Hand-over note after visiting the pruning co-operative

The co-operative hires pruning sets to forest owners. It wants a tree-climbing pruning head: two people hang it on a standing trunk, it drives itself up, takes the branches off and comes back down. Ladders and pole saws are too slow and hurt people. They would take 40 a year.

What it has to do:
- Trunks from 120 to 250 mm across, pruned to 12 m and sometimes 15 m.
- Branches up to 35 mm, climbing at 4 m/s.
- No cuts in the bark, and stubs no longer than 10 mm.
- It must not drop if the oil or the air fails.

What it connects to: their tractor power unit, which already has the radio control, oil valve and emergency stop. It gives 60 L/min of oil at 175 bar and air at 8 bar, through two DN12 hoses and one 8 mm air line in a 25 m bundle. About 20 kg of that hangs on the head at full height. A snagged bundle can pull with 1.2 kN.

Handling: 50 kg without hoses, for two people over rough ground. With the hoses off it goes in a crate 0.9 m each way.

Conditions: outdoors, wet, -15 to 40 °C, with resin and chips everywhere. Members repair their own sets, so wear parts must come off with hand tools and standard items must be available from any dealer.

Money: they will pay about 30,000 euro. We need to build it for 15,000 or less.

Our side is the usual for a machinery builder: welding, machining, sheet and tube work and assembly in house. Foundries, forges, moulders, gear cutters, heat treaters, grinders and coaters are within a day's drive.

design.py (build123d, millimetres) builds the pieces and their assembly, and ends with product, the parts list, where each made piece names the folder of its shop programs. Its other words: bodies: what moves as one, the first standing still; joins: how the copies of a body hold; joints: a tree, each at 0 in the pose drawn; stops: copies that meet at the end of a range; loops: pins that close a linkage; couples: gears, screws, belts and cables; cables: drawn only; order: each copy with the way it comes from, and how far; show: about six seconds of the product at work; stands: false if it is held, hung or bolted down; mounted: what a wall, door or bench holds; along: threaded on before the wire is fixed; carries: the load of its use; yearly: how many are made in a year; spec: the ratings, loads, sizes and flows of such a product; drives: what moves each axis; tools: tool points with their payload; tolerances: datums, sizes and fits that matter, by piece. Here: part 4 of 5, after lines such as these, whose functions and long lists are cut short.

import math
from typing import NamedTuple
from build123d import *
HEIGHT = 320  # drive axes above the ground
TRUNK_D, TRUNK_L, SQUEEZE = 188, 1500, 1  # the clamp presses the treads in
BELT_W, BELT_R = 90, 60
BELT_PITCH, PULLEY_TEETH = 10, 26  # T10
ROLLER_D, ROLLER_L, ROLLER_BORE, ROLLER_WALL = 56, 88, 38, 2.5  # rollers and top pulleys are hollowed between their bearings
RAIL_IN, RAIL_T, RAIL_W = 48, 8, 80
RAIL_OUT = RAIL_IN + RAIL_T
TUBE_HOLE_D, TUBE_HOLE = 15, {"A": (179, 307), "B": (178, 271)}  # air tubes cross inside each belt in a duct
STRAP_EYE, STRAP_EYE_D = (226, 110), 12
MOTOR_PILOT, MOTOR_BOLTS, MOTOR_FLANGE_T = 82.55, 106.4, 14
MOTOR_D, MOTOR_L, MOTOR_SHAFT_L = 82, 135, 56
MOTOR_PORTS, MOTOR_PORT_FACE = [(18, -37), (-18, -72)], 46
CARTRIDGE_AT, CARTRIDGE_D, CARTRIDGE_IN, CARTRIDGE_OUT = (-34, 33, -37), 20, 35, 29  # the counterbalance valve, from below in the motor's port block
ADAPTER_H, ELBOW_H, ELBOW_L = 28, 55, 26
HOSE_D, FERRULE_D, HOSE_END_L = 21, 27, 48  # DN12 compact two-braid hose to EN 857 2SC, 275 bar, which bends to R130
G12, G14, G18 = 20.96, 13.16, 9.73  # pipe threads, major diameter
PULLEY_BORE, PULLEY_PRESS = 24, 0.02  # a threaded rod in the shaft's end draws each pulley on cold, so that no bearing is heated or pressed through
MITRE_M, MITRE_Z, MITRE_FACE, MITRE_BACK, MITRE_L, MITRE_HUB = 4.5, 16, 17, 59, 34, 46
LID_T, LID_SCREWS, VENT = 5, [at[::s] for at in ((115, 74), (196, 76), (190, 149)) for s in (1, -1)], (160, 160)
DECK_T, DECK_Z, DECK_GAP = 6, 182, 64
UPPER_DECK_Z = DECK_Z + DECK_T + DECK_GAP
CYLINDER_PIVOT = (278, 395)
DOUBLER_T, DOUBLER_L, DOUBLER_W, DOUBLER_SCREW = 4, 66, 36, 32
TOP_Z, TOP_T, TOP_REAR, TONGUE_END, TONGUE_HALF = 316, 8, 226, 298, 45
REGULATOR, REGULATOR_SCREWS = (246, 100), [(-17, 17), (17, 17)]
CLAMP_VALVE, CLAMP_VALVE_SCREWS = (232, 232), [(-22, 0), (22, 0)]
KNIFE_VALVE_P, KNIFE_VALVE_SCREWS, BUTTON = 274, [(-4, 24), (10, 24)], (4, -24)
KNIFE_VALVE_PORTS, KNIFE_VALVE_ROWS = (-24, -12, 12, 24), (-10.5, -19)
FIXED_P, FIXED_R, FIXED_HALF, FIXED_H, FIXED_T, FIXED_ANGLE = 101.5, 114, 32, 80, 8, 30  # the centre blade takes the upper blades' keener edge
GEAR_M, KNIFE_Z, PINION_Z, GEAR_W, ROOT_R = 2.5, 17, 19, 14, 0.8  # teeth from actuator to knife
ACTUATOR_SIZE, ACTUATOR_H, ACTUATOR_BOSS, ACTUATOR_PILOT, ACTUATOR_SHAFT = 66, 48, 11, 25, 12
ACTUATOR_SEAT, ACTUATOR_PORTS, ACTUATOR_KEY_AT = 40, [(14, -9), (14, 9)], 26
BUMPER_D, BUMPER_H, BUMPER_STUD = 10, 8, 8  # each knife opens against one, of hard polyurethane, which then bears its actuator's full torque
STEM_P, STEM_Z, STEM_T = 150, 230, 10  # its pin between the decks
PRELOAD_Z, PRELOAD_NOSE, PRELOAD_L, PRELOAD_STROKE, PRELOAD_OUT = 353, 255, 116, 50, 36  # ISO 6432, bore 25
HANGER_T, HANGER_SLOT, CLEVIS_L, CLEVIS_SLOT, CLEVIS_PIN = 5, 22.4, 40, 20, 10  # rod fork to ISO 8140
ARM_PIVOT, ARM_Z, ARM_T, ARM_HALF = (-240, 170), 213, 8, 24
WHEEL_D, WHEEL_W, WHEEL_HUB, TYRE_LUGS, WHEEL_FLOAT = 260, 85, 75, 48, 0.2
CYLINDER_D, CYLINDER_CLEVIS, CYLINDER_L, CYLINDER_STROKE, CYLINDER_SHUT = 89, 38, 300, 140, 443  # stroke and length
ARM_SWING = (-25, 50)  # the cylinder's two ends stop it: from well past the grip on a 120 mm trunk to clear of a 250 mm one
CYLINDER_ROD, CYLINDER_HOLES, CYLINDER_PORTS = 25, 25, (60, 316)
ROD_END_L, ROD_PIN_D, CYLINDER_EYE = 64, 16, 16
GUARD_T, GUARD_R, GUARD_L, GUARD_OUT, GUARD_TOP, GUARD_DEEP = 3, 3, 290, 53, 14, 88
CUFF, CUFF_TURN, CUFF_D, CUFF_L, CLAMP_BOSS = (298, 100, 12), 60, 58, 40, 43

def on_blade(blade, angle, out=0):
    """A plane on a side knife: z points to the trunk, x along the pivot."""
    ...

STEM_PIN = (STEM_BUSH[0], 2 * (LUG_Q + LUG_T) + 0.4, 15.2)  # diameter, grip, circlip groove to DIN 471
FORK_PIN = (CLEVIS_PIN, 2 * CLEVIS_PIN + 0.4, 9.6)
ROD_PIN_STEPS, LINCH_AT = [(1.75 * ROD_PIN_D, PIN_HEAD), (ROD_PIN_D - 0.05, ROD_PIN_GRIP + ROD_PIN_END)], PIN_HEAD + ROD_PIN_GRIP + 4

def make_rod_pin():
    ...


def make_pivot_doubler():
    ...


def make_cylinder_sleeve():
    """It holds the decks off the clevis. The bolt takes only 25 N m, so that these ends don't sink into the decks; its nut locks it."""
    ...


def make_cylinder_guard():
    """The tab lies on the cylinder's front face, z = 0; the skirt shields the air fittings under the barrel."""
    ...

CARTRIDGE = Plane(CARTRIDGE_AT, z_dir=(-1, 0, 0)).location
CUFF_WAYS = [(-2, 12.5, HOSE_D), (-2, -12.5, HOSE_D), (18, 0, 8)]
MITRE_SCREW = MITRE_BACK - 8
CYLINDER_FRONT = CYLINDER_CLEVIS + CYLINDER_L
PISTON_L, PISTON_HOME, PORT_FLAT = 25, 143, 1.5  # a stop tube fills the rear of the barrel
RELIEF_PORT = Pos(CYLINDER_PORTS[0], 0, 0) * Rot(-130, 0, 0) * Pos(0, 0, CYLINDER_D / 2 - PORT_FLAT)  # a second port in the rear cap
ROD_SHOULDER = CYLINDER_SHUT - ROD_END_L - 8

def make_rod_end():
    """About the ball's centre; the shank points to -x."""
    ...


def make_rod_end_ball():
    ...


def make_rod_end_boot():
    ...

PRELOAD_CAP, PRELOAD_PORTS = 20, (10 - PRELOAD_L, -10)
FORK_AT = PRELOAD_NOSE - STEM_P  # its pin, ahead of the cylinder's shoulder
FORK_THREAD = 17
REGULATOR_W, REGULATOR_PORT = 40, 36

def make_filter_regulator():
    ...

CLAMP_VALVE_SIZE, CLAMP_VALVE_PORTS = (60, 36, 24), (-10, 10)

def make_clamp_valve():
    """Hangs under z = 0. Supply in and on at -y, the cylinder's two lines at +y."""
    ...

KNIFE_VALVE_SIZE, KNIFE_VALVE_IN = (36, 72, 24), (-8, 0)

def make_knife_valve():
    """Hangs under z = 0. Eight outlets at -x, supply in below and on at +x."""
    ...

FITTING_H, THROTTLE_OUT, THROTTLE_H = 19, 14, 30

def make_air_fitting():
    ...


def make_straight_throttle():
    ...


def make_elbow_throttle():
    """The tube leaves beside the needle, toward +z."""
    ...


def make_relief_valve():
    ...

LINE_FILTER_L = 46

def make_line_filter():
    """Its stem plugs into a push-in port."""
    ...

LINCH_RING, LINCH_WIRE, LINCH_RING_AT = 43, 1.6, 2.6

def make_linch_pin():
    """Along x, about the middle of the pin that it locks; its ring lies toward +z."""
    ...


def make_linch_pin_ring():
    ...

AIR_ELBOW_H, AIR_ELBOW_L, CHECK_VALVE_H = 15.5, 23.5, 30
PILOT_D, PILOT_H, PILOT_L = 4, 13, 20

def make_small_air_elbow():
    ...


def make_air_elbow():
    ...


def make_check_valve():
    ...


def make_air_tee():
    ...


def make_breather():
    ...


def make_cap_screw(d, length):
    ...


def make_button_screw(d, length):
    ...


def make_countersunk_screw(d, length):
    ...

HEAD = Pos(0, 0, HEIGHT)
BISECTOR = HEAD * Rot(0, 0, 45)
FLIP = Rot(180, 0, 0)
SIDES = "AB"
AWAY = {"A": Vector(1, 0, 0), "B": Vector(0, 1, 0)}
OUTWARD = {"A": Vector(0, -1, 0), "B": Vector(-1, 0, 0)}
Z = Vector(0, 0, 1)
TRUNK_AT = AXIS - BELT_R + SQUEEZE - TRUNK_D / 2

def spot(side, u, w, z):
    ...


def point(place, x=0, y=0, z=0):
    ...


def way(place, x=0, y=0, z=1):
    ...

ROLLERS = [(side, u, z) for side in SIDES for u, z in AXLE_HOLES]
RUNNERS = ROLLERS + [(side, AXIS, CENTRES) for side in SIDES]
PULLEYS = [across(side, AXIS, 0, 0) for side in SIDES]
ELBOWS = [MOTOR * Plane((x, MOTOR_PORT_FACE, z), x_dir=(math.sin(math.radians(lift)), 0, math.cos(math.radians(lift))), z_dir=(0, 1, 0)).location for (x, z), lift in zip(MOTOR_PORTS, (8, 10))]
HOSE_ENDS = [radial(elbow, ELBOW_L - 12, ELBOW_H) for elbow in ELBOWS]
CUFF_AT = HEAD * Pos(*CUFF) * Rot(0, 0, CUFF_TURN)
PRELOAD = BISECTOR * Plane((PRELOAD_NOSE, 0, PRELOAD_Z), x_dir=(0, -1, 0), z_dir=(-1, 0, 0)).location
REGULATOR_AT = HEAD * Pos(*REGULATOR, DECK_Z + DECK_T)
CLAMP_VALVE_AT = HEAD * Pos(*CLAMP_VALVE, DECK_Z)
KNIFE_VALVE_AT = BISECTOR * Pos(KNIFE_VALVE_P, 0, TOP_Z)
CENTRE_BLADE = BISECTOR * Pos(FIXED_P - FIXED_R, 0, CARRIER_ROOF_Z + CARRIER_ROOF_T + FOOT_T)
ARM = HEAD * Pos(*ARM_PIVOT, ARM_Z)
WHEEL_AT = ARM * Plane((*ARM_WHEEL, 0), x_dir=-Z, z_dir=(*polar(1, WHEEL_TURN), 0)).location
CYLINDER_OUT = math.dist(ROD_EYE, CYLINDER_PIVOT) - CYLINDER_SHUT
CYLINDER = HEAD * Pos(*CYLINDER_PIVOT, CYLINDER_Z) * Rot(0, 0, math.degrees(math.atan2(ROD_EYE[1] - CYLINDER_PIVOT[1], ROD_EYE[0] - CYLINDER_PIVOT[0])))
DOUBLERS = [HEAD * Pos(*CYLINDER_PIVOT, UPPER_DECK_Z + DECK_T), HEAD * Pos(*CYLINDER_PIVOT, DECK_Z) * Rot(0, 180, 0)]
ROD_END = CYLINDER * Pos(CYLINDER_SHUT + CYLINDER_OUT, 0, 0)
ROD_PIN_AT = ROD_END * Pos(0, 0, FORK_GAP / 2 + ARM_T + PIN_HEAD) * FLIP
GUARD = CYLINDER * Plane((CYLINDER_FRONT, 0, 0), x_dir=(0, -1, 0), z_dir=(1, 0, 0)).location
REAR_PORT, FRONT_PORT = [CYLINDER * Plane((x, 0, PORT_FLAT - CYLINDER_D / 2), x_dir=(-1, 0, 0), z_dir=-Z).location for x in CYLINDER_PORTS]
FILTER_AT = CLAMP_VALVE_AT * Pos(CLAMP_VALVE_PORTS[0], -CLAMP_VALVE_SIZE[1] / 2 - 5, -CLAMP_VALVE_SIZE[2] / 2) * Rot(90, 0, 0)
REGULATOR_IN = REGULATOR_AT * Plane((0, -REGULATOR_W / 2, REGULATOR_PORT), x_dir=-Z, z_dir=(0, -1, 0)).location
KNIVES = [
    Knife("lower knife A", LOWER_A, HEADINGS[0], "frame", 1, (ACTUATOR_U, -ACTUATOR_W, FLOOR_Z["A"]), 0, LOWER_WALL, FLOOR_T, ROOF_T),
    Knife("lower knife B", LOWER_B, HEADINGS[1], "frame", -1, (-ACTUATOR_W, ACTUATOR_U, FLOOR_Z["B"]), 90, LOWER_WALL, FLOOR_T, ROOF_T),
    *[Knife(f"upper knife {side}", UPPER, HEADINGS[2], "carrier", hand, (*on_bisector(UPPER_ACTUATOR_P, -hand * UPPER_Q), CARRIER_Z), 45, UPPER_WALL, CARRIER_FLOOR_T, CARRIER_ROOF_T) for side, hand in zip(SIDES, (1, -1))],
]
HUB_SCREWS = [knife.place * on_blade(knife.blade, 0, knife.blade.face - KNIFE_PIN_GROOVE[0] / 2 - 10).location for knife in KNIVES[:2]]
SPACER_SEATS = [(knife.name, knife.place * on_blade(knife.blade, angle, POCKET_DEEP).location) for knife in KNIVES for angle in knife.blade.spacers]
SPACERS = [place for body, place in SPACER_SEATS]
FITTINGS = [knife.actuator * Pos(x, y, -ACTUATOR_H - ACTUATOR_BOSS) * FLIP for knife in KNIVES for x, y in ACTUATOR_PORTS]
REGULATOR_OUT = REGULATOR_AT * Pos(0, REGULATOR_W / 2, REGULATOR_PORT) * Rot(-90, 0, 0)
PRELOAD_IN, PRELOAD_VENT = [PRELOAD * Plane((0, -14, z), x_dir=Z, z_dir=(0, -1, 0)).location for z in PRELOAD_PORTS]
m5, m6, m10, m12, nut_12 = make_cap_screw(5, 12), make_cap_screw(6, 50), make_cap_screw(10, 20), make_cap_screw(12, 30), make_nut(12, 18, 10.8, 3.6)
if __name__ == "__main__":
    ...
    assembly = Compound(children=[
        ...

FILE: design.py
        ROD_END * make_rod_end(),  # Rod end-1
        ROD_END * make_rod_end_ball(),  # Rod end ball-1
        ROD_END * make_rod_end_boot(),  # Rod end boot-1
        ROD_PIN_AT * make_rod_pin(),  # Rod pin-1
        ROD_PIN_AT * Pos(0, 0, LINCH_AT) * make_linch_pin(),  # Linch pin-1
        ROD_PIN_AT * Pos(0, 0, LINCH_AT + LINCH_RING_AT) * make_linch_pin_ring(),  # Linch pin ring-1
        CYLINDER * Pos(0, 0, -DECK_GAP / 2) * make_cylinder_sleeve(),  # Cylinder sleeve-1
        *[place * make_pivot_doubler() for place in DOUBLERS],  # Pivot doubler
        *[place * Pos(0, -DOUBLER_SCREW, DOUBLER_T) * make_countersunk_screw(4, 10) for place in DOUBLERS],  # Doubler screw
        HEAD * Pos(*CYLINDER_PIVOT, UPPER_DECK_Z + DECK_T + DOUBLER_T) * make_cap_screw(12, 100),  # Cylinder bolt-1
        HEAD * Pos(*CYLINDER_PIVOT, DECK_Z - DOUBLER_T) * FLIP * nut_12,  # Cylinder nut-1
        GUARD * make_cylinder_guard(),  # Cylinder guard-1
        *[GUARD * Pos(s * CYLINDER_HOLES, CYLINDER_HOLES, GUARD_T) * make_button_screw(8, 16) for s in (-1, 1)],  # Guard screw, thread lock
        REAR_PORT * make_check_valve(),  # Check valve-1
        FRONT_PORT * make_air_tee(),  # Air tee-1
        CYLINDER * RELIEF_PORT * make_relief_valve(),  # Relief valve-1
        REGULATOR_IN * make_air_elbow(),  # Air elbow-1
        PRELOAD_VENT * make_breather(),  # Breather-1
        PRELOAD_IN * make_small_air_elbow(),  # Small air elbow-1
        *[place * make_straight_throttle() for place in FITTINGS[:4]],  # Straight throttle
        *[place * make_elbow_throttle() for place in FITTINGS[4:]],  # Elbow throttle
        REGULATOR_OUT * make_air_fitting(),  # Air fitting-1
        REGULATOR_AT * make_filter_regulator(),  # Filter regulator-1
        *[REGULATOR_AT * Pos(x, y, -DECK_T) * FLIP * m5 for x, y in REGULATOR_SCREWS],  # Regulator screw
        CLAMP_VALVE_AT * make_clamp_valve(),  # Clamp valve-1
        FILTER_AT * make_line_filter(),  # Line filter-1
        *[CLAMP_VALVE_AT * Pos(x, y, -CLAMP_VALVE_SIZE[2]) * FLIP * make_cap_screw(5, 30) for x, y in CLAMP_VALVE_SCREWS],  # Clamp valve screw
        KNIFE_VALVE_AT * make_knife_valve(),  # Knife valve-1
        *[KNIFE_VALVE_AT * Pos(x, y, TOP_T) * make_cap_screw(5, 16) for x, y in KNIFE_VALVE_SCREWS],  # Knife valve screw
    ])


# ---------------------------------------------------------------- the product

GREY, ORANGE = "#535a64 paint", "#f2611c paint"
PLATE, SHEET, MILD, SHAFTING, STAINLESS, WEAR = "aluminium 6061-T6", "aluminium 5052-H32", "mild steel S235", "alloy steel 42CrMo4", "stainless steel 303", "wear steel 450 HB"
STRUCTURAL = "structural steel S355"
# Frame, outer rails, arm and carrier go out after welding to be solution treated, straightened and aged to T6.
# Every seat that aligns an axle, a bearing, a pivot or an actuator is machined after that.
MADE = [
    (PLATE, GREY, ["Inner rail A", "Inner rail B", "Tie post", "Rail post", "Lower deck", "Upper deck", "Deck web", "Stem lug", "Top plate", "Hoop peg", "Motor rail", "Arm rail", "Motor rail rib", "Arm rail rib", "Motor rail flange",
                   "Arm rail flange", "Motor pad", "Knife bracket floor", "Knife bracket roof", "Gear cover A", "Gear cover B", "Arm bracket plate", "Arm bracket web", "Pivot boss", "Carrier stem",
                   "Carrier floor", "Carrier cheek", "Carrier roof", "Arm web", "Lever web", "Axle block", "Stem flange", "Upper arm flange", "Lower arm flange",
                   "Gear case", "Gear case lid", "Guide cheek", "Arm rail stiffener", "Stem boss"]),
    (STRUCTURAL, GREY, ["Hose anchor"]),
    (SHEET, GREY, ["Cylinder guard"]),
    (PLATE, "anodised aluminium", ["Support roller", "Tension pulley", "Strap post", "Distance ring"]),
    ("aluminium 7075-T6", "anodised aluminium", ["Motor pulley", "Drive pulley", "Roller axle", "Tension axle"]),
    ("acetal (POM)", "black plastic", ["Tube duct", "Guide pad"]),
    (PLATE, ORANGE, ["Pivot doubler"]),
    (STRUCTURAL, ORANGE, ["Handle A", "Handle B"]),
    (MILD, ORANGE, ["Handle plate", "Rear hoop", "Guard strap", "Cylinder hanger"]),
    (STAINLESS, "stainless steel", ["Stub axle", "Cylinder sleeve", "Stem pin", "Fork pin", "Rod pin", "Pinion plug"]),
    (SHAFTING, "nickel", ["Knife pin", "Lower knife pin", "Arm sleeve"]),  # the 42CrMo4 bar comes hardened and tempered; the lower pins go on to 45 HRC
    ("stainless steel 304", "stainless steel", ["Bark spacer", "Centre skid"]),
    (SHAFTING, "blackened steel", ["Drive shaft", "Motor hub", "Knife pinion", "Wheel axle"]),
    (SHAFTING, "steel", ["Lower blade A", "Lower blade B", "Upper blade"]),  # investment castings, hardened to 48 HRC
    (STRUCTURAL, "steel", ["Centre blade foot"]),
    (WEAR, "steel", ["Centre blade"]),
    ("rubber NBR", "black rubber", ["Gear case gasket"]),
]
STANDARD = {  # cap screws are class 10.9; every screw without a lock nut goes in with medium thread lock
    "ISO4762 M12x140": ["Axle bolt"], "ISO4762 M12x100": ["Cylinder bolt"], "ISO4762 M12x30": ["Motor screw", "Stub screw, thread lock"], "ISO4762 M12x20": ["Hose clamp screw, thread lock"],
    "ISO4762 M10x25": ["Post screw, thread lock", "Tension axle screw, thread lock"], "ISO4762 M10x20": ["Knife pin screw, thread lock", "Pulley screw, thread lock"],
    "ISO4762 M8x30": ["Anchor bolt"], "ISO7380 M8x16": ["Guard screw, thread lock", "Foot screw, thread lock"],
    "ISO4762 M6x65": ["Strap screw"], "ISO4762 M6x50": ["Actuator screw"], "ISO4762 M6x16": ["Handle screw"],
    "ISO4762 M5x30": ["Clamp valve screw"], "ISO4762 M5x16": ["Knife valve screw", "Lid screw"], "ISO4762 M5x12": ["Hoop screw", "Regulator screw"],
    "ISO7380 M10x90": ["Arm bolt"], "ISO7380 M10x20": ["Wheel screw, thread lock"], "ISO10642 M8x20": ["Gear case screw"], "ISO10642 M4x10": ["Spacer screw", "Skid screw", "Doubler screw"],
    "ISO4026 M6x10": ["Gear set screw", "Hub set screw, thread lock"], "ISO4026 M4x6": ["Pinion set screw"], "ISO2338 12x28": ["Upper pinion dowel"],
    "ISO7040 M12": ["Axle nut", "Cylinder nut"], "ISO7040 M10": ["Arm nut"], "ISO7040 M8": ["Anchor nut"], "ISO4035 M16x1.5": ["Rod nut"], "ISO4035 M10x1.25": ["Fork nut"],
    "ISO7089 M12": ["Axle washer"], "ISO7089 M10": ["Post washer", "Tension axle washer"], "ISO7089 M8": ["Anchor washer"],
    "BEARING 6004": ["Roller bearing inner ring", "Roller bearing outer ring"], "BEARING 6205": ["Shaft bearing inner ring", "Shaft bearing outer ring"],
}
PITCH = {4: 0.7, 5: 0.8, 6: 1, 8: 1.25, 10: 1.25, 12: 1.75, 16: 1.5, 20: 1.5, 22: 1.5, G18: 0.907, G14: 1.337, G12: 1.814}


def bought(name, material, finish, grams, *threads, **words):
    return {"bought": name, "material": material, "finish": finish, "grams": grams, **({"threads": list(threads)} if threads else {}), **words}


def tapped(d, start, end, male=False):
    return {"male": male, "d": d, "pitch": PITCH[d], "from": list(start), "to": list(end)}


MOTOR_NAME = "orbital hydraulic motor 63 cm3, 175 bar, 60 L/min, 150 N m at 920 rpm, SAE A flange, 25 mm shaft, with a three-port M20 valve cavity"
ACTUATOR_NAME = "pneumatic rotary vane actuator size 50, double vane, 100 degrees, 14 N m at 6 bar"
CYLINDER_NAME = "round air cylinder 80 x 140 with stop tube and rear clevis, 4021 N at 8 bar, rated 10 bar"
PRELOAD_NAME = "round air cylinder 25 x 50, 295 N at 6 bar"
WHEEL_NAME = "grey 260 x 85 six-ply air tyre on a metal hub with two sealed ball bearings, bore 20, 200 kg"
ROD_END_NAME = "female rod end M16 x 1.5, bore 16, with rubber boot"
BELT_NAME = "timing belt T10, 90 wide, endless, 980 long, 98 teeth, with tracking rib and a cross-grooved 17 mm rubber coat"
LINCH_PIN_NAME = "linch pin 4.5 x 36 with snap ring, DIN 11023"
HUB_BEARING_NAME = "thin section ball bearing 61808-2RS, 40 x 52 x 7"
BOSS_Z = -ACTUATOR_H - ACTUATOR_BOSS
BOUGHT = {
    "Trunk": bought(f"spruce trunk, {TRUNK_D} mm", "spruce", "#6e5c44 paint", 18000, prop=True),
    "Hydraulic motor case": bought(MOTOR_NAME, "cast iron", "#2c2e32 paint", 4900, *[tapped(G12, (x, MOTOR_PORT_FACE, z), (x, MOTOR_PORT_FACE - 15, z)) for x, z in MOTOR_PORTS],
                                   tapped(G14, (0, 0, -MOTOR_L), (0, 0, 10 - MOTOR_L)), tapped(CARTRIDGE_D, point(CARTRIDGE), point(CARTRIDGE, z=-15))),
    "Hydraulic motor plug": bought("flanged drain plug G1/4 of the motor", "steel", "zinc steel", 18, tapped(G14, (0, 0, 0), (0, 0, 9), True)),
    "Hydraulic motor shaft": bought(MOTOR_NAME, "alloy steel 42CrMo4", "steel", 600),
    "Counterbalance valve": bought("counterbalance cartridge M20 x 1.5 with reverse check, 60 L/min, pilot ratio 3:1, set to 105 bar, rated 280 bar", "steel", "blackened steel", 150, tapped(CARTRIDGE_D, (0, 0, 0), (0, 0, -12), True)),
    "Port adapter": bought("hydraulic adapter G1/2 to M22 x 1.5 (15L), 315 bar", "steel", "zinc steel", 85, tapped(G12, (0, 0, 0), (0, 0, -13), True), tapped(22, (0, 0, ADAPTER_H - 12), (0, 0, ADAPTER_H), True)),
    "Oil elbow": bought("hydraulic swivel elbow M22 x 1.5 (15L), 315 bar", "steel", "zinc steel", 140, tapped(22, (0, 0, ADAPTER_H - 12), (0, 0, ADAPTER_H)), tapped(22, (ELBOW_L - 12, 0, ELBOW_H), (ELBOW_L, 0, ELBOW_H), True)),
    "Hose end": bought("crimped hydraulic hose end for DN12 2SC, M22 x 1.5 swivel nut", "steel", "zinc steel", 115, tapped(22, (0, 0, 0), (0, 0, 12))),
    "Hose cuff": bought("slit three-way hose bundle insert 58 x 40", "rubber NBR", "black rubber", 90),
    "Hose clamp": bought("heavy pipe clamp 56-60 with M12 boss", "steel", "zinc steel", 125, tapped(12, (0, 0, CLAMP_BOSS), (0, 0, CLAMP_BOSS - 13.5))),
    "Timing belt": bought(BELT_NAME, "rubber", "#ee6c2e rubber", 430, flexible=True),
    "Belt tread": bought(BELT_NAME, "rubber NR", "#ee6c2e rubber", 1700, flexible=True),
    "Hub bearing inner ring": bought(HUB_BEARING_NAME, "bearing steel", "steel", 13),
    "Hub bearing outer ring": bought(HUB_BEARING_NAME, "bearing steel", "steel", 21),
    "Hub key": bought("parallel key DIN6885 A 8 x 7 x 40, steel C45", "steel C45", "steel", 17),
    "Case dowel": bought("hardened dowel pin with M4 puller thread, ISO 8735, 6 m6 x 16", "steel", "steel", 3),
    "Case vent": bought("gearbox vent valve G1/8 with rain cap", "brass", "brass", 13, tapped(G18, (0, 0, 0), (0, 0, -LID_T), True)),
    "Mitre gear": bought("straight bevel gear, module 4.5, 16 teeth, 1:1, case hardened to 60 HRC, bore 20 with keyway", "case-hardening steel 16MnCr5", "blackened steel", 530, tapped(6, (MITRE_HUB / 2, 0, MITRE_SCREW), (13, 0, MITRE_SCREW))),
    "Shaft seal": bought("rotary shaft seal 30 x 47 x 7, type AS, nbr", "rubber NBR", "black rubber", 16),
    "Rotary actuator body": bought(ACTUATOR_NAME, "aluminium", "#cfcbc0 paint", 560, *[tapped(G18, (x, y, BOSS_Z), (x, y, BOSS_Z + 7)) for x, y in ACTUATOR_PORTS]),
    "Rotary actuator shaft": bought(ACTUATOR_NAME, "steel C45", "steel", 120),
    "Clamp cylinder body": bought(CYLINDER_NAME, "aluminium", "anodised aluminium", 2300,
                                  *[tapped(8, (CYLINDER_FRONT, s * CYLINDER_HOLES, -CYLINDER_HOLES), (CYLINDER_FRONT - 18, s * CYLINDER_HOLES, -CYLINDER_HOLES)) for s in (-1, 1)],
                                  *[tapped(G14, (x, 0, PORT_FLAT - CYLINDER_D / 2), (x, 0, 10 - CYLINDER_D / 2)) for x in CYLINDER_PORTS], tapped(G14, point(RELIEF_PORT), point(RELIEF_PORT, z=-8.5))),
    "Clamp cylinder rod": bought(CYLINDER_NAME, "chromed steel C45", "chrome", 1050, tapped(16, (ROD_SHOULDER, 0, 0), (ROD_SHOULDER + 32, 0, 0), True)),
    "Rod end": bought(ROD_END_NAME, "steel", "zinc steel", 157, tapped(16, (-ROD_END_L, 0, 0), (28 - ROD_END_L, 0, 0))),
    "Rod end ball": bought(ROD_END_NAME, "bearing steel", "chrome", 53),
    "Rod end boot": bought(ROD_END_NAME, "rubber CR", "#f2611c rubber", 25),
    "Preload cylinder body": bought(PRELOAD_NAME, "aluminium", "aluminium", 220, tapped(22, (0, 0, 0), (0, 0, 18), True), *[tapped(G18, (0, -14, z), (0, -7, z)) for z in PRELOAD_PORTS]),
    "Preload cylinder rod": bought(PRELOAD_NAME, "stainless steel", "chrome", 95, tapped(10, (0, 0, FORK_AT - CLEVIS_L + FORK_THREAD - 22), (0, 0, FORK_AT - CLEVIS_L + FORK_THREAD), True)),
    "Preload cylinder nut": bought("thin nut M22 x 1.5", "steel", "zinc steel", 16, tapped(22, (0, 0, 0), (0, 0, 8))),
    "Rod fork": bought("rod fork M10 x 1.25 to ISO 8140", "steel", "zinc steel", 75, tapped(10, (0, 0, -CLEVIS_L), (0, 0, -CLEVIS_SLOT))),
    "Tyre": bought(WHEEL_NAME, "rubber", "#8791a0 rubber", 1070),
    "Wheel rim": bought(WHEEL_NAME, "steel", "steel", 620),
    "Wheel valve": bought(WHEEL_NAME, "brass", "brass", 10),
    "Valve cap": bought(WHEEL_NAME, "polyethylene", "black plastic", 1),
    "Wheel bearings": bought(WHEEL_NAME, "bearing steel", "steel", 242),
    "Filter regulator": bought("air filter regulator G1/4 with gauge, 3 to 8 bar", "aluminium", "#d8d2c8 paint", 260, tapped(G14, (0, -REGULATOR_W / 2, REGULATOR_PORT), (0, 9 - REGULATOR_W / 2, REGULATOR_PORT)),
                               tapped(G18, (0, REGULATOR_W / 2, REGULATOR_PORT), (0, REGULATOR_W / 2 - 9, REGULATOR_PORT)), *[tapped(5, (x, y, 0), (x, y, 8)) for x, y in REGULATOR_SCREWS]),
    "Clamp valve": bought("5/2 selector air valve with 8 mm push-in ports, 10 bar", "aluminium", "aluminium", 140),
    "Knife valve": bought("5/2 latching push-button air valve on a four-way sub-base, 6 mm push-in ports, 10 bar", "aluminium", "aluminium", 280, *[tapped(5, (x, y, 0), (x, y, -10)) for x, y in KNIFE_VALVE_SCREWS]),
    "Check valve": bought("pilot-operated air check valve with exhaust throttle, G1/4, 8 mm tube, 4 mm pilot, 10 bar", "brass", "nickel", 70, tapped(G14, (0, 0, 0), (0, 0, -6), True)),
    "Air tee": bought("push-in double elbow with exhaust throttle, G1/4, 8 and 4 mm tubes, swivelling, 10 bar", "brass", "nickel", 40, tapped(G14, (0, 0, 0), (0, 0, -6), True)),
    "Relief valve": bought("air relief valve G1/4, set to 8.5 bar, 1000 L/min", "brass", "brass", 40, tapped(G14, (0, 0, 0), (0, 0, -7), True)),
    "Line filter": bought("plug-in air line filter, 5 micron, 8 mm stem and tube, 10 bar", "PA6", "white plastic", 16),
    "Straight throttle": bought("straight push-in exhaust throttle G1/8, 6 mm tube, 10 bar", "brass", "brass", 16, tapped(G18, (0, 0, 0), (0, 0, -6), True)),
    "Elbow throttle": bought("swivelling push-in exhaust throttle G1/8, 6 mm tube, 10 bar", "brass", "white plastic", 20, tapped(G18, (0, 0, 0), (0, 0, -6), True)),
    "Breather": bought("flat air silencer G1/8 with a sintered filter", "brass", "brass", 6, tapped(G18, (0, 0, 0), (0, 0, -6), True)),
    "Air elbow": bought("push-in elbow G1/4, 8 mm tube, swivelling, 10 bar", "brass", "white plastic", 21, tapped(G14, (0, 0, 0), (0, 0, -6), True)),
    "Small air elbow": bought("swivelling air elbow, G1/8 to 6 mm tube, 10 bar", "brass", "white plastic", 12, tapped(G18, (0, 0, 0), (0, 0, -6), True)),
    "Air fitting": bought("push-in pneumatic fitting G1/8, 6 mm tube, straight, 10 bar", "brass", "brass", 14, tapped(G18, (0, 0, 0), (0, 0, -6), True)),
    "Handle grip A": bought("rubber grip tape, 30 wide, 400 long", "rubber EPDM", "#26272b rubber", 15),
    "Handle grip B": bought("rubber grip tape, 30 wide, 400 long", "rubber EPDM", "#26272b rubber", 15),
    "Handle plug": bought("push-in rubber end stopper for 25 x 1.5 tube", "rubber EPDM", "black rubber", 7),
    "Pivot bush": bought("flanged composite bush 20 x 23 x 16.5, flange 30", "mild steel strip with sintered bronze and PTFE lining", "bronze", 15.8),
    "Pinion bush": bought("sintered bronze bush 12 x 16 x 12", "sintered bronze", "bronze", 7),
    "Stem bush": bought("flanged composite bush 16 x 18 x 12, flange 24", "mild steel strip with sintered bronze and PTFE lining", "bronze", 6.3),
    "Knife bumper": bought("round-nosed polyurethane bump stop 10 x 8, 95 Shore A, stud M4 x 8", "TPU", "black rubber", 1.5, tapped(4, (0, 0, 0), (0, 0, -BUMPER_STUD), True)),
    "Linch pin": bought(LINCH_PIN_NAME, "steel", "zinc steel", 9),
    "Linch pin ring": bought(LINCH_PIN_NAME, "spring steel", "zinc steel", 2.1, flexible=True),
    "Stub washer": bought("large washer ISO7093 M12 x 37", "steel", "zinc steel", 22),
    "Wheel washer": bought("large washer ISO7093 M10 x 30", "steel", "zinc steel", 12),
    **{name: bought("thick hardened washer DIN 6340 M10, 10.5 x 28 x 4", "steel C45", "zinc steel", 16.6) for name in ("Pulley washer", "Arm washer")},
    "Pulley key": bought("parallel key DIN6885 A 8 x 7 x 32, steel C45", "steel C45", "steel", 13),
    "Gear key": bought("parallel key DIN6885 A 6 x 6 x 25, steel C45", "steel C45", "steel", 7),
    "Pinion key": bought("parallel key DIN6885 A 4 x 4 x 20, steel C45", "steel C45", "steel", 2.4),
    **{f"{pin} circlip": bought(f"shaft circlip DIN 471 {d} x 1, groove {groove} x 1.1", "stainless spring steel 301", "stainless steel", grams, flexible=True)
       for pin, (d, grip_length, groove), grams in (("Fork pin", FORK_PIN, 0.6), ("Stem pin", STEM_PIN, 0.8))},
}


def each(name, *numbers):
    """The copies of a piece with these numbers; (first, last) stands for a run."""
    return [f"{name}-{k}" for n in numbers for k in (range(n[0], n[1] + 1) if isinstance(n, tuple) else [n])]


def one(*names):
    return [f"{name}-1" for name in names]


def put(copies, start=None, travel=None, **words):
    return {"put": copies, **({"from": tuple(start), "travel": travel} if start is not None else {}), **words}


def singly(copies, start, travel):
    return [put([copy], start, travel) for copy in copies]


def group(name, *lists):
    return {"group": name, "steps": [step for steps_ in lists for step in (steps_ if isinstance(steps_, list) else [steps_])]}


def placed(steps_):
    """Every copy that these steps put in."""
    return [copy for step in steps_ for copy in (placed(step["steps"]) if "group" in step else step["put"]) if copy[0] != "@"]


def bearing(n):
    return each("Roller bearing inner ring", n) + each("Roller bearing outer ring", n)


REAR, ACROSS = Vector(way(BISECTOR, 1, 0, 0)), Vector(way(BISECTOR, 0, 1, 0))
RUNNER_COPIES = [(f"Support roller-{k}", f"Roller axle-{k}") for k in range(1, 7)] + [(f"Tension pulley-{k}", f"Tension axle-{k}") for k in (1, 2)]
RUNNER_NAMES = [f"roller {side}{k}" for side in SIDES for k in (1, 2, 3)] + [f"tension pulley {side}" for side in SIDES]
PULLEY_COPIES = one("Motor pulley", "Drive pulley")
BLADES = one("Lower blade A", "Lower blade B") + each("Upper blade", 1, 2)
PINION_DOWELS = each("Pinion plug", 1, 2) + each("Upper pinion dowel", 1, 2)
THROTTLES = each("Straight throttle", (1, 4)) + each("Elbow throttle", (1, 4))
RAILS = [one("Motor rail", "Motor rail rib", "Motor rail flange", "Gear cover A"), one("Arm rail", "Arm rail stiffener", "Arm rail flange", "Gear cover B")]

WELDS = [("Lower deck-1", other) for other in one("Inner rail A", "Inner rail B", "Deck web") + each("Stem lug", 1, 2)]  # TIG
WELDS += [("Upper deck-1", other) for other in one("Inner rail A", "Inner rail B", "Deck web") + each("Stem lug", 1, 2)]
WELDS += [("Inner rail A-1", other) for other in each("Tie post", 1, 2) + ["Guide cheek-1"]] + [("Inner rail B-1", other) for other in each("Rail post", 1, 2) + ["Guide cheek-2"]]
WELDS += [("Top plate-1", other) for other in one("Inner rail A", "Inner rail B") + each("Hoop peg", 1, 2) + each("Guide cheek", 1, 2)]
for n, (rail, rib, flange, cover) in enumerate(RAILS, 1):
    WELDS += [(rail, rib), (rail, flange)] + [(f"Knife bracket {plate}-{n}", other) for plate in ("floor", "roof") for other in (rail, rib, flange, cover)]
WELDS += [("Motor rail-1", "Motor pad-1"), ("Arm rail-1", "Arm rail rib-1"), ("Arm bracket web-1", "Arm rail-1")]
WELDS += [(plate, other) for plate in each("Arm bracket plate", 1, 2) for other in one("Arm rail", "Arm bracket web", "Pivot boss")]
WELDS += [(flange, other) for flange in one("Upper arm flange", "Lower arm flange") for other in one("Arm web", "Lever web", "Axle block")]
WELDS += [("Stem flange-1", other) for other in ["Carrier stem-1"] + each("Carrier floor", 1, 2)]
WELDS += [("Carrier stem-1", other) for other in one("Carrier roof", "Stem boss")] + [pair for n in (1, 2) for pair in ((f"Carrier floor-{n}", "Carrier stem-1"), (f"Carrier floor-{n}", f"Carrier cheek-{n}"), (f"Carrier cheek-{n}", "Carrier roof-1"))]
WELDS += [("Centre blade-1", "Centre blade foot-1")]  # MAG, preheated
WELDS += [(f"Handle {side}-1", f"Handle plate-{n}") for n, side in enumerate(SIDES, 1)] + [("Guard strap-1", "Rear hoop-1"), ("Guard strap-1", "Cylinder hanger-1")]
# Bushes and seals have their interference from their own oversize, as sold.
PRESSED = [(copy, f"Roller bearing {ring} ring-{2 * k + n}") for k, pair in enumerate(RUNNER_COPIES) for copy, ring in zip(pair, ("outer", "inner")) for n in (1, 2)]
PRESSED += [("Drive pulley-1", "Roller bearing outer ring-17"), ("Hydraulic motor shaft-1", "Pulley key-3"), ("Clamp valve-1", "Line filter-1")]
PRESSED += [("Motor hub-1", other) for other in one("Motor pulley", "Hub key", "Hub bearing inner ring")] + [("Inner rail A-1", "Case dowel-1")]
for n in (1, 2):
    PRESSED += [(f"Drive shaft-{n}", f"{other}-{n}") for other in ("Shaft bearing inner ring", "Gear key", "Pulley key")] + [(f"Drive shaft-{n}", PULLEY_COPIES[n - 1])]
    PRESSED += [("Gear case-1", f"{other}-{n}") for other in ("Shaft bearing outer ring", "Shaft seal")] + [(f"Handle {SIDES[n - 1]}-1", f"Handle plug-{n}")]
    PRESSED += [("Stem boss-1", f"Stem bush-{n}"), (f"Guide cheek-{n}", f"Guide pad-{n}"), (f"Knife bracket roof-{n}", f"Pivot bush-{2 * n - 1}"), (f"Knife bracket floor-{n}", f"Pivot bush-{2 * n}")]
PRESSED += [(seat, f"Pivot bush-{2 * k + n}") for k, seat in enumerate(BLADES[2:] + one("Pivot boss"), 2) for n in (1, 2)]
PRESSED += [(f"{seat}-{n}", f"{piece}-{n}") for n in range(1, 5) for seat, piece in (("Rotary actuator shaft", "Pinion key"), ("Knife pinion", "Pinion bush"))]
PRESSED += zip(each("Knife bracket roof", 1, 2) + 2 * one("Carrier roof"), PINION_DOWELS)


def actuator_steps(n):
    """Lays pinion n into its bracket, and brings the actuator up into it."""
    knife = KNIVES[n - 1]
    aside = tuple((OUTWARD[SIDES[n - 1]] if knife.on == "frame" else ACROSS * -knife.hand) * 120)
    return [
        group(f"pinion {n}", put([f"Knife pinion-{n}"]), put([f"Pinion bush-{n}"], Z, 15), put([f"Pinion set screw-{n}"], way(knife.shaft, 1, 0, 0), 20)),
        put([f"@pinion {n}"], way(knife.actuator, -1, 0, 0) if knife.on == "frame" else REAR, 110),
        group(f"actuator {n}", put([f"Rotary actuator body-{n}", f"Rotary actuator shaft-{n}"]), put([f"Pinion key-{n}"], way(knife.shaft, 1, 0, 0), 10)),
        put([f"@actuator {n}"], path=[(0, 0, -48), aside]),
        put(each("Actuator screw", (4 * n - 3, 4 * n)), path=[(0, 0, -72), aside]),
        put([PINION_DOWELS[n - 1]], Z, 35),
    ]


def spacers_on(body):
    return [k for k, (on, place) in enumerate(SPACER_SEATS, 1) if on == body]


def spacer_steps(body):
    return [put([f"{part}-{k}"], way(SPACERS[k - 1]), 20) for k in spacers_on(body) for part in ("Bark spacer", "Spacer screw")]


def knife_steps(n):
    """Builds knife n on the bench, slides it into mesh, and pushes its pin down through it. The bushes go into an upper knife's hub, and from inside into a lower one's bracket."""
    knife, bushes = KNIVES[n - 1], each("Pivot bush", 2 * n - 1, 2 * n)
    ahead = (knife.pivot.position - knife.middle.position).normalized()
    if knife.on == "frame":
        in_hub, in_bracket = [], [put([bush], path=[(0, 0, s * 17), tuple(ahead * 60)]) for bush, s in zip(bushes, (-1, 1))]
        pin = [put([f"Lower knife pin-{n}"], Z, 90), put([f"Hub set screw, thread lock-{n}"], way(HUB_SCREWS[n - 1]), 15)]
    else:
        in_hub, in_bracket, pin = [put([bush], Z * s, 20) for bush, s in zip(bushes, (1, -1))], [], [put([f"Knife pin-{n - 2}"], Z, 80)]
    return [
        group(knife.name, put([BLADES[n - 1]]), in_hub, spacer_steps(knife.name)),
        put(THROTTLES[2 * n - 2:2 * n], -Z, 10),
        put([f"Knife bumper-{n}"], way(knife.bumper), 15),
        *in_bracket, put([f"@{knife.name}"], ahead, 60), *pin,
    ]


def rail_group(n, *more):
    (rail, rib, flange, cover), side = RAILS[n - 1], SIDES[n - 1]
    out = OUTWARD[side]
    return group(f"outer rail {side}", put([rail]), *more, put([rib], -AWAY[side], 30), put([flange], out, 30), put([f"Knife bracket floor-{n}"], out, 100), put([f"Knife bracket roof-{n}"], out, 100), put([cover], out, 30))


def unit_steps(n):
    """Builds up the belt unit from its inner rail outward."""
    side = SIDES[n - 1]
    out, runners = OUTWARD[side], [k for k, runner in enumerate(RUNNERS) if runner[0] == side]
    axles = [k for k, roller_ in enumerate(ROLLERS, 1) if roller_[0] == side]
    if side == "A":
        fitted = [group("hub", put(one("Motor hub")), put(one("Hub key"), Z, 10)), put(["@hub"], out, 50), put(one("Hub bearing inner ring", "Hub bearing outer ring"), out, 15)]
    else:
        fitted = [put(bearing(17), out, 20)]
    steps_ = [group(f"pulley {side}", put([PULLEY_COPIES[n - 1]]), put([f"Pulley washer-{n}"], out, 55), fitted), put([f"@pulley {side}"], out, 100),
              put([f"Pulley screw, thread lock-{n}"], out, 90), put([f"Tube duct-{n}"], out, 100)]
    if side == "B":
        steps_ += [put(one("Stub axle"), out, 30)]
    for k in runners:
        wheel, axle_ = RUNNER_COPIES[k]
        steps_ += [group(RUNNER_NAMES[k], put([axle_]), put(bearing(2 * k + 2), -out, 20), put([wheel], out, 100), put(bearing(2 * k + 1), out, 20)), put([f"@{RUNNER_NAMES[k]}"], out, 100)]
    return steps_ + [
        put([f"Tension axle washer-{n}"], -out, 10), put([f"Tension axle screw, thread lock-{n}"], -out, 30),
        put([f"Timing belt-{n}", f"Belt tread-{n}"], in_place="wound"),  # the endless belt goes on slack: the top pulley is laid into it low and raised, and the rollers follow
        put([f"@outer rail {side}"], out, 60),
        *actuator_steps(n),
        put(each("Axle washer", *axles), path=[tuple(out * 14), (0, 0, -40), tuple(out * 200)]),
        put(each("Axle bolt", *axles), path=[tuple(out * 161), tuple(AWAY[side] * -80)]),
        put(each("Axle washer", *[k + len(ROLLERS) for k in axles]), path=[tuple(out * -27), tuple(AWAY[side] * 10), (200, 0, 0)]),
        put(each("Axle nut", *axles), path=[tuple(out * -25), tuple(AWAY[side] * 10), (200, 0, 0)]),
    ]


def shaft_steps(n):
    out = OUTWARD[SIDES[n - 1]]
    return [
        put([f"Shaft seal-{n}"], out, 40),
        put([f"Mitre gear-{n}"], path=[tuple(out * 11), (0, 0, 100)]),
        group(f"shaft {n}", put([f"Drive shaft-{n}"]), put(each("Shaft bearing inner ring", n) + each("Shaft bearing outer ring", n), out, 90), put([f"Distance ring-{n}"], out, 90),
              put([f"Gear key-{n}", f"Pulley key-{n}"], Z, 10)),
        put([f"@shaft {n}"], out, 90), put([f"Gear set screw-{n}"], Z, 40),
    ]


AXLE_WAY, ROD_WAY = Vector(way(WHEEL_AT)), Vector(way(CYLINDER, 1, 0, 0))
ORDER = [
    group("centre frame", put(one("Lower deck")), put(one("Deck web"), Z, 30), singly(each("Stem lug", 1, 2), Z, 30), put(one("Upper deck"), Z, 30), put(one("Inner rail A"), OUTWARD["A"], 30),
          put(one("Inner rail B"), OUTWARD["B"], 30), singly(each("Tie post", 1, 2), OUTWARD["A"], 30), singly(each("Rail post", 1, 2), OUTWARD["B"], 30),
          put(one("Top plate"), REAR, 100), singly(each("Guide cheek", 1, 2), Z, 130), put(each("Hoop peg", 1, 2), REAR, 90)),
    rail_group(1, put(one("Motor pad"), OUTWARD["A"], 30)),
    rail_group(2, put(one("Arm rail rib"), OUTWARD["B"], 30), put(one("Arm bracket web"), OUTWARD["B"], 30), put(["Arm bracket plate-1"], -Z, 30), put(["Arm bracket plate-2"], Z, 30), put(one("Pivot boss"), OUTWARD["B"], 30)),
    put(["@centre frame"]),

    group("gearbox", put(one("Gear case")), shaft_steps(1), shaft_steps(2),
          singly(one("Gear case gasket", "Gear case lid", "Case vent"), Z, 20), put(each("Lid screw", (1, len(LID_SCREWS))), Z, 20)),
    put(["@gearbox"], -Z, 100), put(one("Case dowel"), OUTWARD["A"], 20),
    put(each("Gear case screw", (1, 4)), OUTWARD["A"], 25), put(each("Gear case screw", (5, 8)), OUTWARD["B"], 25),
    put(one("Hose anchor"), AWAY["B"], 20), put(each("Anchor washer", 1, 2), AWAY["B"], 10), put(each("Anchor bolt", 1, 2), AWAY["B"], 35),
    put(each("Anchor washer", 3, 4), OUTWARD["A"], 20), put(each("Anchor nut", 1, 2), OUTWARD["A"], 20),
    *unit_steps(1), *unit_steps(2),
    put(each("Post washer", 1, 2), OUTWARD["B"], 20), put(each("Post screw, thread lock", 1, 2), OUTWARD["B"], 30),
    put(one("Stub washer"), OUTWARD["B"], 20), put(one("Stub screw, thread lock"), OUTWARD["B"], 35),
    group("motor", put(one("Hydraulic motor case", "Hydraulic motor shaft")), put(one("Hydraulic motor plug"), OUTWARD["A"], 15), put(["Pulley key-3"], -Z, 10), put(one("Counterbalance valve"), -Z, 40),
          put(each("Port adapter", 1, 2), AWAY["A"], 20), put(each("Oil elbow", 1, 2), AWAY["A"], 20)),
    put(["@motor"], OUTWARD["A"], 70), put(each("Motor screw", 1, 2), OUTWARD["A"], 30),
    *knife_steps(1), *knife_steps(2),
    group("carrier", put(one("Carrier stem")), put(one("Stem boss"), ACROSS, 30), put(one("Stem flange"), -REAR, 30), put(["Carrier floor-1"], -ACROSS, 30), put(["Carrier floor-2"], ACROSS, 30), put(each("Carrier cheek", 1, 2), Z, 30), put(one("Carrier roof"), Z, 30),
          actuator_steps(3), actuator_steps(4), knife_steps(3), knife_steps(4),
          group("centre knife", put(one("Centre blade foot")), put(one("Centre blade"), Z, 30), put(one("Centre skid"), -REAR, 20), put(each("Skid screw", 1, 2), -REAR, 20)),
          put(["@centre knife"], Z, 30), put(each("Knife pin screw, thread lock", 1, 2), Z, 25), put(each("Foot screw, thread lock", 1, 2), Z, 20),
          put(["Stem bush-1"], -ACROSS, 15), put(["Stem bush-2"], ACROSS, 15), put(one("Rod fork"), REAR, 40), put(one("Fork pin"), -ACROSS, 28), put(one("Fork pin circlip"), ACROSS, 20)),
    *[put([f"Guide pad-{n}"], path=[tuple(ACROSS * s * 10), (0, 0, 130)]) for n, s in ((1, 1), (2, -1))], put(["@carrier"], Z, 300),
    put(one("Stem pin"), path=[tuple(ACROSS * -49.2), tuple(REAR * 150)]), put(["Stem pin circlip-1"], -ACROSS, 10), put(["Stem pin circlip-2"], ACROSS, 10),
    put(one("Knife valve"), path=[(0, 0, -20), tuple(REAR * 100)]), put(each("Knife valve screw", 1, 2), Z, 20),
    group("hoop", put(one("Rear hoop")), put(one("Guard strap"), Z, 30), put(one("Cylinder hanger"), -Z, 30),
          put(one("Preload cylinder body", "Preload cylinder rod"), -Z, 60), put(one("Preload cylinder nut"), -REAR, 90), put(one("Fork nut"), -REAR, 25),
          put(one("Small air elbow", "Breather"), -Z, 10)),
    *[put([f"Strap post-{n}"], path=[(0, 0, 10), tuple(ACROSS * s * 80)]) for n, s in ((1, -1), (2, 1))],
    put(["@hoop"], REAR, 80),  # the preload cylinder's rod is turned into its fork as the hoop slides on
    put(["Hoop screw-1"], -ACROSS, 15), put(["Hoop screw-2"], ACROSS, 15),
    put(each("Strap screw", 1, 2), Z, 70),
    put(["Pivot bush-9"], Z, 20), put(["Pivot bush-10"], -Z, 20),
    group("wheel arm", put(one("Lower arm flange")), put(one("Axle block"), Z, 30), put(one("Arm web"), Z, 60), put(one("Lever web"), Z, 30), put(one("Upper arm flange"), Z, 30),
          put(one("Wheel axle"), AXLE_WAY, 70), put(["Wheel washer-1"], -AXLE_WAY, 80), put(["Wheel screw, thread lock-1"], -AXLE_WAY, 80),
          put(one("Tyre", "Wheel rim", "Wheel valve", "Valve cap", "Wheel bearings"), AXLE_WAY, 90), put(["Wheel washer-2"], AXLE_WAY, 20), put(["Wheel screw, thread lock-2"], AXLE_WAY, 25)),
    put(["@wheel arm"], OUTWARD["B"], 80), put(one("Arm sleeve"), Z, 75), put(["Arm washer-1"], Z, 20), put(one("Arm bolt"), Z, 95), put(["Arm washer-2"], -Z, 25), put(one("Arm nut"), -Z, 25),
    group("clamp cylinder", put(one("Clamp cylinder body", "Clamp cylinder rod")), put(one("Cylinder guard"), -Z, 40), put(each("Guard screw, thread lock", 1, 2), ROD_WAY, 20), put(one("Rod nut"), ROD_WAY, 40),
          put(one("Rod end", "Rod end ball", "Rod end boot"), ROD_WAY, 30), put(one("Check valve", "Air tee"), -Z, 10),
          put(one("Relief valve"), way(CYLINDER * RELIEF_PORT), 10), put(one("Cylinder sleeve"), Z, 70)),
    put(["@clamp cylinder"], AWAY["B"], 100), *[put([f"{name}-{n}"], side, 20) for n, side in ((1, Z), (2, -Z)) for name in ("Pivot doubler", "Doubler screw")],
    put(one("Cylinder bolt"), Z, 110), put(one("Cylinder nut"), -Z, 30),
    put(one("Rod pin"), Z, 50), put(one("Linch pin"), way(ROD_PIN_AT, -1, 0, 0), 45), put(one("Linch pin ring"), in_place="opened"),
    group("regulator", put(one("Filter regulator")), put(["Air elbow-1"], OUTWARD["A"], 10), put(["Air fitting-1"], AWAY["B"], 10)),
    put(["@regulator"], OUTWARD["A"], 100), put(each("Regulator screw", 1, 2), path=[(0, 0, -15), (0, 15, 0), (150, 0, 0)]),
    put(one("Clamp valve"), -Z, 30), put(each("Clamp valve screw", 1, 2), -Z, 35), put(one("Line filter"), way(FILTER_AT), 20),
    *[step for n, side in enumerate(SIDES, 1) for step in (
        group(f"handle {side}", put([f"Handle plate-{n}"]), put(one(f"Handle {side}"), AWAY[side], 20), put([f"Handle plug-{n}"], -AWAY[side], 20), put(one(f"Handle grip {side}"), in_place="wound")),
        put([f"@handle {side}"], AWAY[side], 40), put(each("Handle screw", 2 * n - 1, 2 * n), AWAY[side], 20))],
    *[put([f"Hose end-{n}"], way(HOSE_ENDS[n - 1]), 15) for n in (1, 2)],
    group("hose clamp", put(one("Hose cuff")), put(one("Hose clamp"), way(CUFF_AT, 1, 0, 0), 40)), put(["@hose clamp"], -Z, 80), put(one("Hose clamp screw, thread lock"), path=[(0, 0, 25), (150, 0, 0)]),
    put(one("Trunk"), -Z, 1500),  # in use the head is hung on the trunk from the side, with arm and knives open
]

MOVING = {
    "drive A": one("Hydraulic motor shaft", "Motor pulley", "Motor hub", "Hub key", "Hub bearing inner ring") + ["Pulley key-3"],
    "drive B": one("Drive pulley") + ["Roller bearing outer ring-17"],
    **{name: [RUNNER_COPIES[k][0], *each("Roller bearing outer ring", 2 * k + 1, 2 * k + 2)] for k, name in enumerate(RUNNER_NAMES)},
    "arm": one("Upper arm flange", "Lower arm flange", "Arm web", "Lever web", "Axle block", "Wheel axle", "Wheel bearings", "Arm bolt", "Arm nut", "Rod pin", "Linch pin", "Linch pin ring", "Rod end ball")
    + each("Arm washer", 1, 2) + each("Wheel washer", 1, 2) + each("Wheel screw, thread lock", 1, 2) + one("Arm sleeve"),
    "wheel": one("Tyre", "Wheel rim", "Wheel valve", "Valve cap"),
    "clamp cylinder": one("Clamp cylinder body", "Cylinder guard", "Check valve", "Air tee", "Relief valve") + each("Guard screw, thread lock", 1, 2),
    "clamp rod": one("Clamp cylinder rod", "Rod nut", "Rod end", "Rod end boot"),
    "preload rod": one("Preload cylinder rod", "Fork nut", "Rod fork", "Fork pin", "Fork pin circlip"),
    "carrier": one("Carrier stem", "Stem boss", "Stem flange", "Carrier roof", "Centre blade", "Centre blade foot", "Centre skid") + each("Actuator screw", (9, 16)) + THROTTLES[4:] + PINION_DOWELS[2:]
    + [copy for name in ("Carrier floor", "Carrier cheek", "Stem bush", "Knife pin", "Knife pin screw, thread lock", "Foot screw, thread lock", "Skid screw") for copy in each(name, 1, 2)]
    + each("Rotary actuator body", 3, 4) + each("Knife bumper", 3, 4),
}
for n, side in enumerate(SIDES, 1):
    MOVING[f"drive {side}"] += [f"{name}-{n}" for name in ("Drive shaft", "Mitre gear", "Shaft bearing inner ring", "Distance ring", "Gear key", "Pulley key", "Gear set screw", "Pulley washer", "Pulley screw, thread lock")]
for n, knife in enumerate(KNIVES, 1):
    MOVING[knife.name] = [BLADES[n - 1]] + ([f"Lower knife pin-{n}", f"Hub set screw, thread lock-{n}"] if knife.on == "frame" else each("Pivot bush", 2 * n - 1, 2 * n))
    MOVING[f"{knife.name} pinion"] = [f"{name}-{n}" for name in ("Rotary actuator shaft", "Knife pinion", "Pinion bush", "Pinion key", "Pinion set screw")]
for k, (body, place) in enumerate(SPACER_SEATS, 1):
    MOVING[body] += [f"Bark spacer-{k}", f"Spacer screw-{k}"]
FRAME = [copy for copy in placed(ORDER) if copy != "Trunk-1" and not any(copy in copies for copies in MOVING.values())]


def joint(name, on, at, axis, span=None, kind="hinge", moves=None, **words):
    return {"name": name, "type": kind, "on": on, "moves": moves or name, "at": tuple(at), "axis": tuple(axis), **({"range": span} if span else {}), **words}


def tube(d, finish, *through):
    return {"d": d, "finish": finish, "through": [[body, tuple(at), tuple(Vector(heading).normalized())] for body, at, heading in through]}


def mouth(body, place, z=0, x=0, sign=1, heading=(0, 0, 1)):
    """Where a line leaves (sign 1) or enters (-1) a fitting."""
    return body, point(place, x, 0, z), tuple(Vector(way(place, *heading)) * sign)


def via(x, y, z, *heading):
    return "frame", (x, y, z + HEIGHT), heading


def knife_line(n, k):
    """From the knife valve to port k of actuator n."""
    knife, port = KNIVES[n], FITTINGS[2 * n + k]
    end = mouth(knife.on, port, FITTING_H, sign=-1) if n < 2 else mouth(knife.on, port, THROTTLE_H, THROTTLE_OUT, -1)
    outer = (Vector(point(port)) - Vector(point(knife.actuator))).dot(OUTWARD[SIDES[n]] if n < 2 else ACROSS * -knife.hand) > 0
    q = -knife.hand * KNIFE_VALVE_PORTS[3 if outer else 2]
    start = ("frame", point(KNIFE_VALVE_AT, -KNIFE_VALVE_SIZE[0] / 2, q, KNIFE_VALVE_ROWS[n < 2]), tuple(-REAR))
    if n > 1:
        return tube(6, "black plastic", start, ("frame", point(BISECTOR, 210, q * 0.8 - knife.hand * 10, TOP_Z + 18), tuple(Z - REAR * 0.15)), end)
    side = SIDES[n]
    u, z = TUBE_HOLE[side]
    through = [("frame", tuple(spot(side, u + (3 if outer else -3), w, z)), tuple(OUTWARD[side])) for w in (-RAIL_OUT, RAIL_OUT - 4)]
    if side == "B":
        through.append(via(-94, 170, 270, -0.79, -0.37, 0.49) if outer else via(-82, 167, 278, -0.64, -0.32, 0.7))
    return tube(6, AIR if outer else "black plastic", start, *through, end)


TO_X, AIR = (1, 0, 0), "#f2611c plastic"
CLAMP_PORTS = [("frame", point(CLAMP_VALVE_AT, x, s * (CLAMP_VALVE_SIZE[1] / 2 + 5), -CLAMP_VALVE_SIZE[2] / 2), (0, 1, 0)) for s in (-1, 1) for x in CLAMP_VALVE_PORTS]
CUFF_IN = [("frame", point(CUFF_AT, -CUFF_L / 2, y, z), way(CUFF_AT, 1, 0, 0)) for y, z, d in CUFF_WAYS]
MM_A_DEGREE = BELT_PITCH * PULLEY_TEETH / 360
CLIMB = 400
HOSE_KG, HOSE_SNAG, WHEEL_FORCE = 20, 1200, 1970  # the hanging hose at full height; newtons of a caught hose, and on the tyre at the relief valve's 8.5 bar
BRANCH, BRANCH_AT = 8670, 8  # newtons that a 35 mm branch asks, at 9 N/mm2, and its degrees from a knife's tip
PULLEY_FIT = {"at": (0, 0, -BELT_W / 4), "d": PULLEY_BORE, "size": "H7"}


def climbed(height):
    """Where drive, wheel and support rollers stand once the head has rolled so far up the trunk."""
    return {"climb": height, "drive A": height / MM_A_DEGREE, "wheel": math.degrees(2 * height / WHEEL_D), **{name: math.degrees(2 * height / ROLLER_D) for name in RUNNER_NAMES[:len(ROLLERS)]}}


product = {
    "name": "Tree-climbing pruning robot (delimbing head)",
    "yearly": 40,
    "pieces": {
        **{name: {"folder": name.lower().replace(" ", "_"), "material": material, "finish": finish} for material, finish, names in MADE for name in names},
        **{name: {"bought": size, "finish": "steel" if "BEARING" in size else "zinc steel"} for size, names in STANDARD.items() for name in names},
        **BOUGHT,
    },
    "bodies": {"tree": one("Trunk"), "frame": FRAME, **MOVING},
    "joins": [[*pair, "weld"] for pair in WELDS] + [[*pair, "press"] for pair in PRESSED] + [["Hose cuff-1", "Hose clamp-1", "clamp"]]
    + [[f"Belt tread-{n}", f"Timing belt-{n}", "glue"] for n in (1, 2)] + [[*one(f"Handle grip {side}", f"Handle {side}"), "glue"] for side in SIDES],
    "joints": [
        joint("climb", "tree", (TRUNK_AT, TRUNK_AT, HEIGHT + ARM_Z), Z, [-200, 420], "slide", "frame", comes_out=True, holds_by=one("Belt tread", "Trunk")),
        joint("drive A", "frame", point(PULLEYS[0]), OUTWARD["A"]),
        joint("drive B", "frame", point(PULLEYS[1]), -OUTWARD["B"]),
        *[joint(name, "frame", spot(side, u, 0, z), AWAY[side].cross(Z)) for name, (side, u, z) in zip(RUNNER_NAMES, RUNNERS)],
        joint("arm", "frame", point(ARM), -Z, list(ARM_SWING)),
        joint("wheel", "arm", point(WHEEL_AT), -AXLE_WAY),
        joint("clamp cylinder", "frame", point(CYLINDER), Z, [-2, 10]),
        joint("clamp rod", "clamp cylinder", point(CYLINDER, CYLINDER_FRONT), ROD_WAY, [-CYLINDER_OUT, CYLINDER_STROKE - CYLINDER_OUT], "slide"),
        joint("carrier", "frame", point(BISECTOR, STEM_P, 0, STEM_Z), ACROSS, [-5, 15]),
        joint("preload rod", "frame", point(PRELOAD), -REAR, [-PRELOAD_OUT, PRELOAD_STROKE - PRELOAD_OUT], "slide"),
        *[joint(knife.name, knife.on, point(knife.pivot), Z * knife.hand, knife.swing) for knife in KNIVES],
        *[joint(f"{knife.name} pinion", knife.on, point(knife.shaft), Z * knife.hand) for knife in KNIVES],
    ],
    # The inward ends of arm, carrier and knives are for the thinnest trunk; on a thicker one they stop on the bark.
    "stops": [{"joint": knife.name, "at": knife.swing[1], "between": [BLADES[n - 1], f"Knife bumper-{n}"]} for n, knife in enumerate(KNIVES, 1)],
    "loops": [
        {"between": ["clamp rod", "arm"], "at": point(ROD_END), "axis": tuple(Z)},
        {"between": ["carrier", "preload rod"], "type": "slot", "along": tuple(Z), "at": point(PRELOAD, z=FORK_AT), "axis": tuple(ACROSS)},
    ],
    "couples": [
        {"follows": "drive B", "drive": "drive A", "ratio": 1, "between": ["Mitre gear-2", "Mitre gear-1"]},
        *[{"follows": f"tension pulley {side}", "drive": f"drive {side}", "between": [f"Tension pulley-{n}", PULLEY_COPIES[n - 1]], "belt": f"Timing belt-{n}"} for n, side in enumerate(SIDES, 1)],
        *[{"follows": f"{knife.name} pinion", "drive": knife.name, "ratio": -KNIFE_Z / PINION_Z, "between": [f"Knife pinion-{n}", BLADES[n - 1]]} for n, knife in enumerate(KNIVES, 1)],
    ],
    "drives": [  # the motor is rated at 175 bar, and peaks at the 225 that it bears briefly; the clamp works at the line's 8 bar, and peaks at 8.5; the other air drives are rated at 6, and peak at 8
        {"joint": "drive A", "by": one("Hydraulic motor case", "Hydraulic motor shaft"), "rated": 150, "peak": 190, "speed": 5540},
        {"joint": "arm", "by": one("Clamp cylinder body", "Clamp cylinder rod"), "rated": 480, "peak": 510, "speed": 45},
        {"joint": "carrier", "by": one("Preload cylinder body", "Preload cylinder rod"), "rated": 36, "peak": 48, "speed": 60},
        *[{"joint": knife.name, "by": [f"Rotary actuator body-{n}", f"Rotary actuator shaft-{n}"], "rated": 12.5, "peak": 16, "speed": 120} for n, knife in enumerate(KNIVES, 1)],
    ],
    # The head has no electrics: radio, oil valve and stop button stand on the tractor's power unit, at the far end of the hose bundle.
    # Air, 8 bar, from the power unit's water separator: one 8 mm line through the line filter to the clamp valve, and on to the filter regulator.
    # The valve closes the clamp through the check valve on the cylinder's rear port, which holds it if the air fails; air to the front port opens that
    # valve through the 4 mm pilot tube, and the clamp with it. On the way down the thickening trunk pushes the piston back, and the relief valve lets the air out.
    # Air, 3 to 8 bar from the regulator: to the knife valve, which works the four actuators by two 6 mm tubes each, and on to the preload cylinder,
    # whose front port breathes through a filter.
    # Exhaust throttles on both ports of each actuator and of the clamp cylinder set their speeds: at 120 degrees a second a knife meets its stop with 0.07 J at most.
    "cables": [
        *[tube(HOSE_D, "black rubber", mouth("frame", end, HOSE_END_L), inlet) for end, inlet in zip(HOSE_ENDS, CUFF_IN)],
        tube(50, "black rubber", mouth("frame", CUFF_AT, x=CUFF_L / 2, heading=TO_X), via(367, 191, -16, 0.56, 0.6, -0.57), via(415, 236, -82, 0.49, 0.48, -0.73), via(545, 350, -295, 0.48, 0.4, -0.78)),
        tube(7, "white plastic", via(STRAP_EYE[0], RAIL_IN, STRAP_EYE[1], 0.5, -0.8, -0.3), via(262, 50, 62, 0.5, 0.3, -0.8), ("frame", point(CUFF_AT, -27, -16, 0), (0.4, 0.3, -0.85))),
        tube(8, "black plastic", (*CUFF_IN[2][:2], way(CUFF_AT, -1, 0, 0)), via(240, 84, 18, -0.85, 0.45, 0.25), via(216, 128, 52, -0.2, 0.45, 0.87), via(213, 128, 135, 0, 0, 1), mouth("frame", FILTER_AT, LINE_FILTER_L, sign=-1)),
        tube(8, AIR, mouth("frame", REGULATOR_IN, AIR_ELBOW_H, AIR_ELBOW_L, heading=TO_X), via(228, 112, 122, -0.1, 1, 0), CLAMP_PORTS[1]),
        tube(8, AIR, CLAMP_PORTS[3], via(304, 340, 152, 0, 1, -0.1), mouth("clamp cylinder", REAR_PORT, CHECK_VALVE_H, AIR_ELBOW_L, -1, TO_X)),
        tube(8, "black plastic", CLAMP_PORTS[2], via(170, 335, 158, -1, 0.3, 0), mouth("clamp cylinder", FRONT_PORT, CHECK_VALVE_H, AIR_ELBOW_L, -1, TO_X)),
        tube(PILOT_D, "black plastic", mouth("clamp cylinder", FRONT_PORT, PILOT_H, PILOT_L, heading=TO_X), mouth("clamp cylinder", REAR_PORT, PILOT_H, -PILOT_L, heading=TO_X)),
        tube(6, AIR, mouth("frame", REGULATOR_OUT, FITTING_H), ("frame", point(KNIFE_VALVE_AT, *KNIFE_VALVE_IN, -KNIFE_VALVE_SIZE[2]), Z)),
        tube(6, "black plastic", ("frame", point(KNIFE_VALVE_AT, KNIFE_VALVE_SIZE[0] / 2, 0, KNIFE_VALVE_ROWS[0]), REAR), mouth("frame", PRELOAD_IN, AIR_ELBOW_H, AIR_ELBOW_L, -1, TO_X)),
        *[knife_line(n, k) for n in range(4) for k in (0, 1)],
    ],
    "order": ORDER,
    "show": [
        {"move": {"arm": 40, **{knife.name: 50 for knife in KNIVES}, "carrier": 6}, "seconds": 1},
        {"move": {"arm": 0, **{knife.name: 0 for knife in KNIVES}, "carrier": 0}, "seconds": 1.2},
        {"move": climbed(CLIMB), "seconds": 2},
        {"move": climbed(0), "seconds": 2},
    ],
    "stands": False,
    "mounted": one("Trunk"),
    "tools": [{"on": "Hose clamp-1", "at": point(CUFF_AT), "payload_kg": HOSE_KG}],
    "carries": [{"on": one("Hose clamp"), "newtons": 10 * HOSE_KG}],
    "spec": {
        "grams": 50000,
        "use": "outdoor, wet",
        "celsius": [-15, 40],
        "rpm": 920,
        "mates": [["Motor pad-1", f"holes {MOTOR_BOLTS}"]],
        "loads": [
            {"on": "Centre blade-1", "newtons": BRANCH, "way": (0, 0, -1), "at": point(CENTRE_BLADE, FIXED_R, 0, FIXED_H)},
            *[{"on": copy, "newtons": BRANCH, "way": (0, 0, -1), "at": point(knife.place * on_blade(knife.blade, knife.blade.sweep - BRANCH_AT).location)} for copy, knife in zip(BLADES[:3], KNIVES)],
            {"on": "Hose clamp-1", "newtons": HOSE_SNAG, "way": (0, 0, -1), "at": point(CUFF_AT)},
            {"on": "Wheel axle-1", "newtons": WHEEL_FORCE, "way": tuple(-REAR), "at": point(WHEEL_AT)},
        ],
        "flows": [{"of": "oil", "bar": 175, "in": point(end, z=HOSE_END_L - 2), "out": point(elbow, z=-11), "bore": 10} for end, elbow in zip(HOSE_ENDS, ELBOWS)],
    },
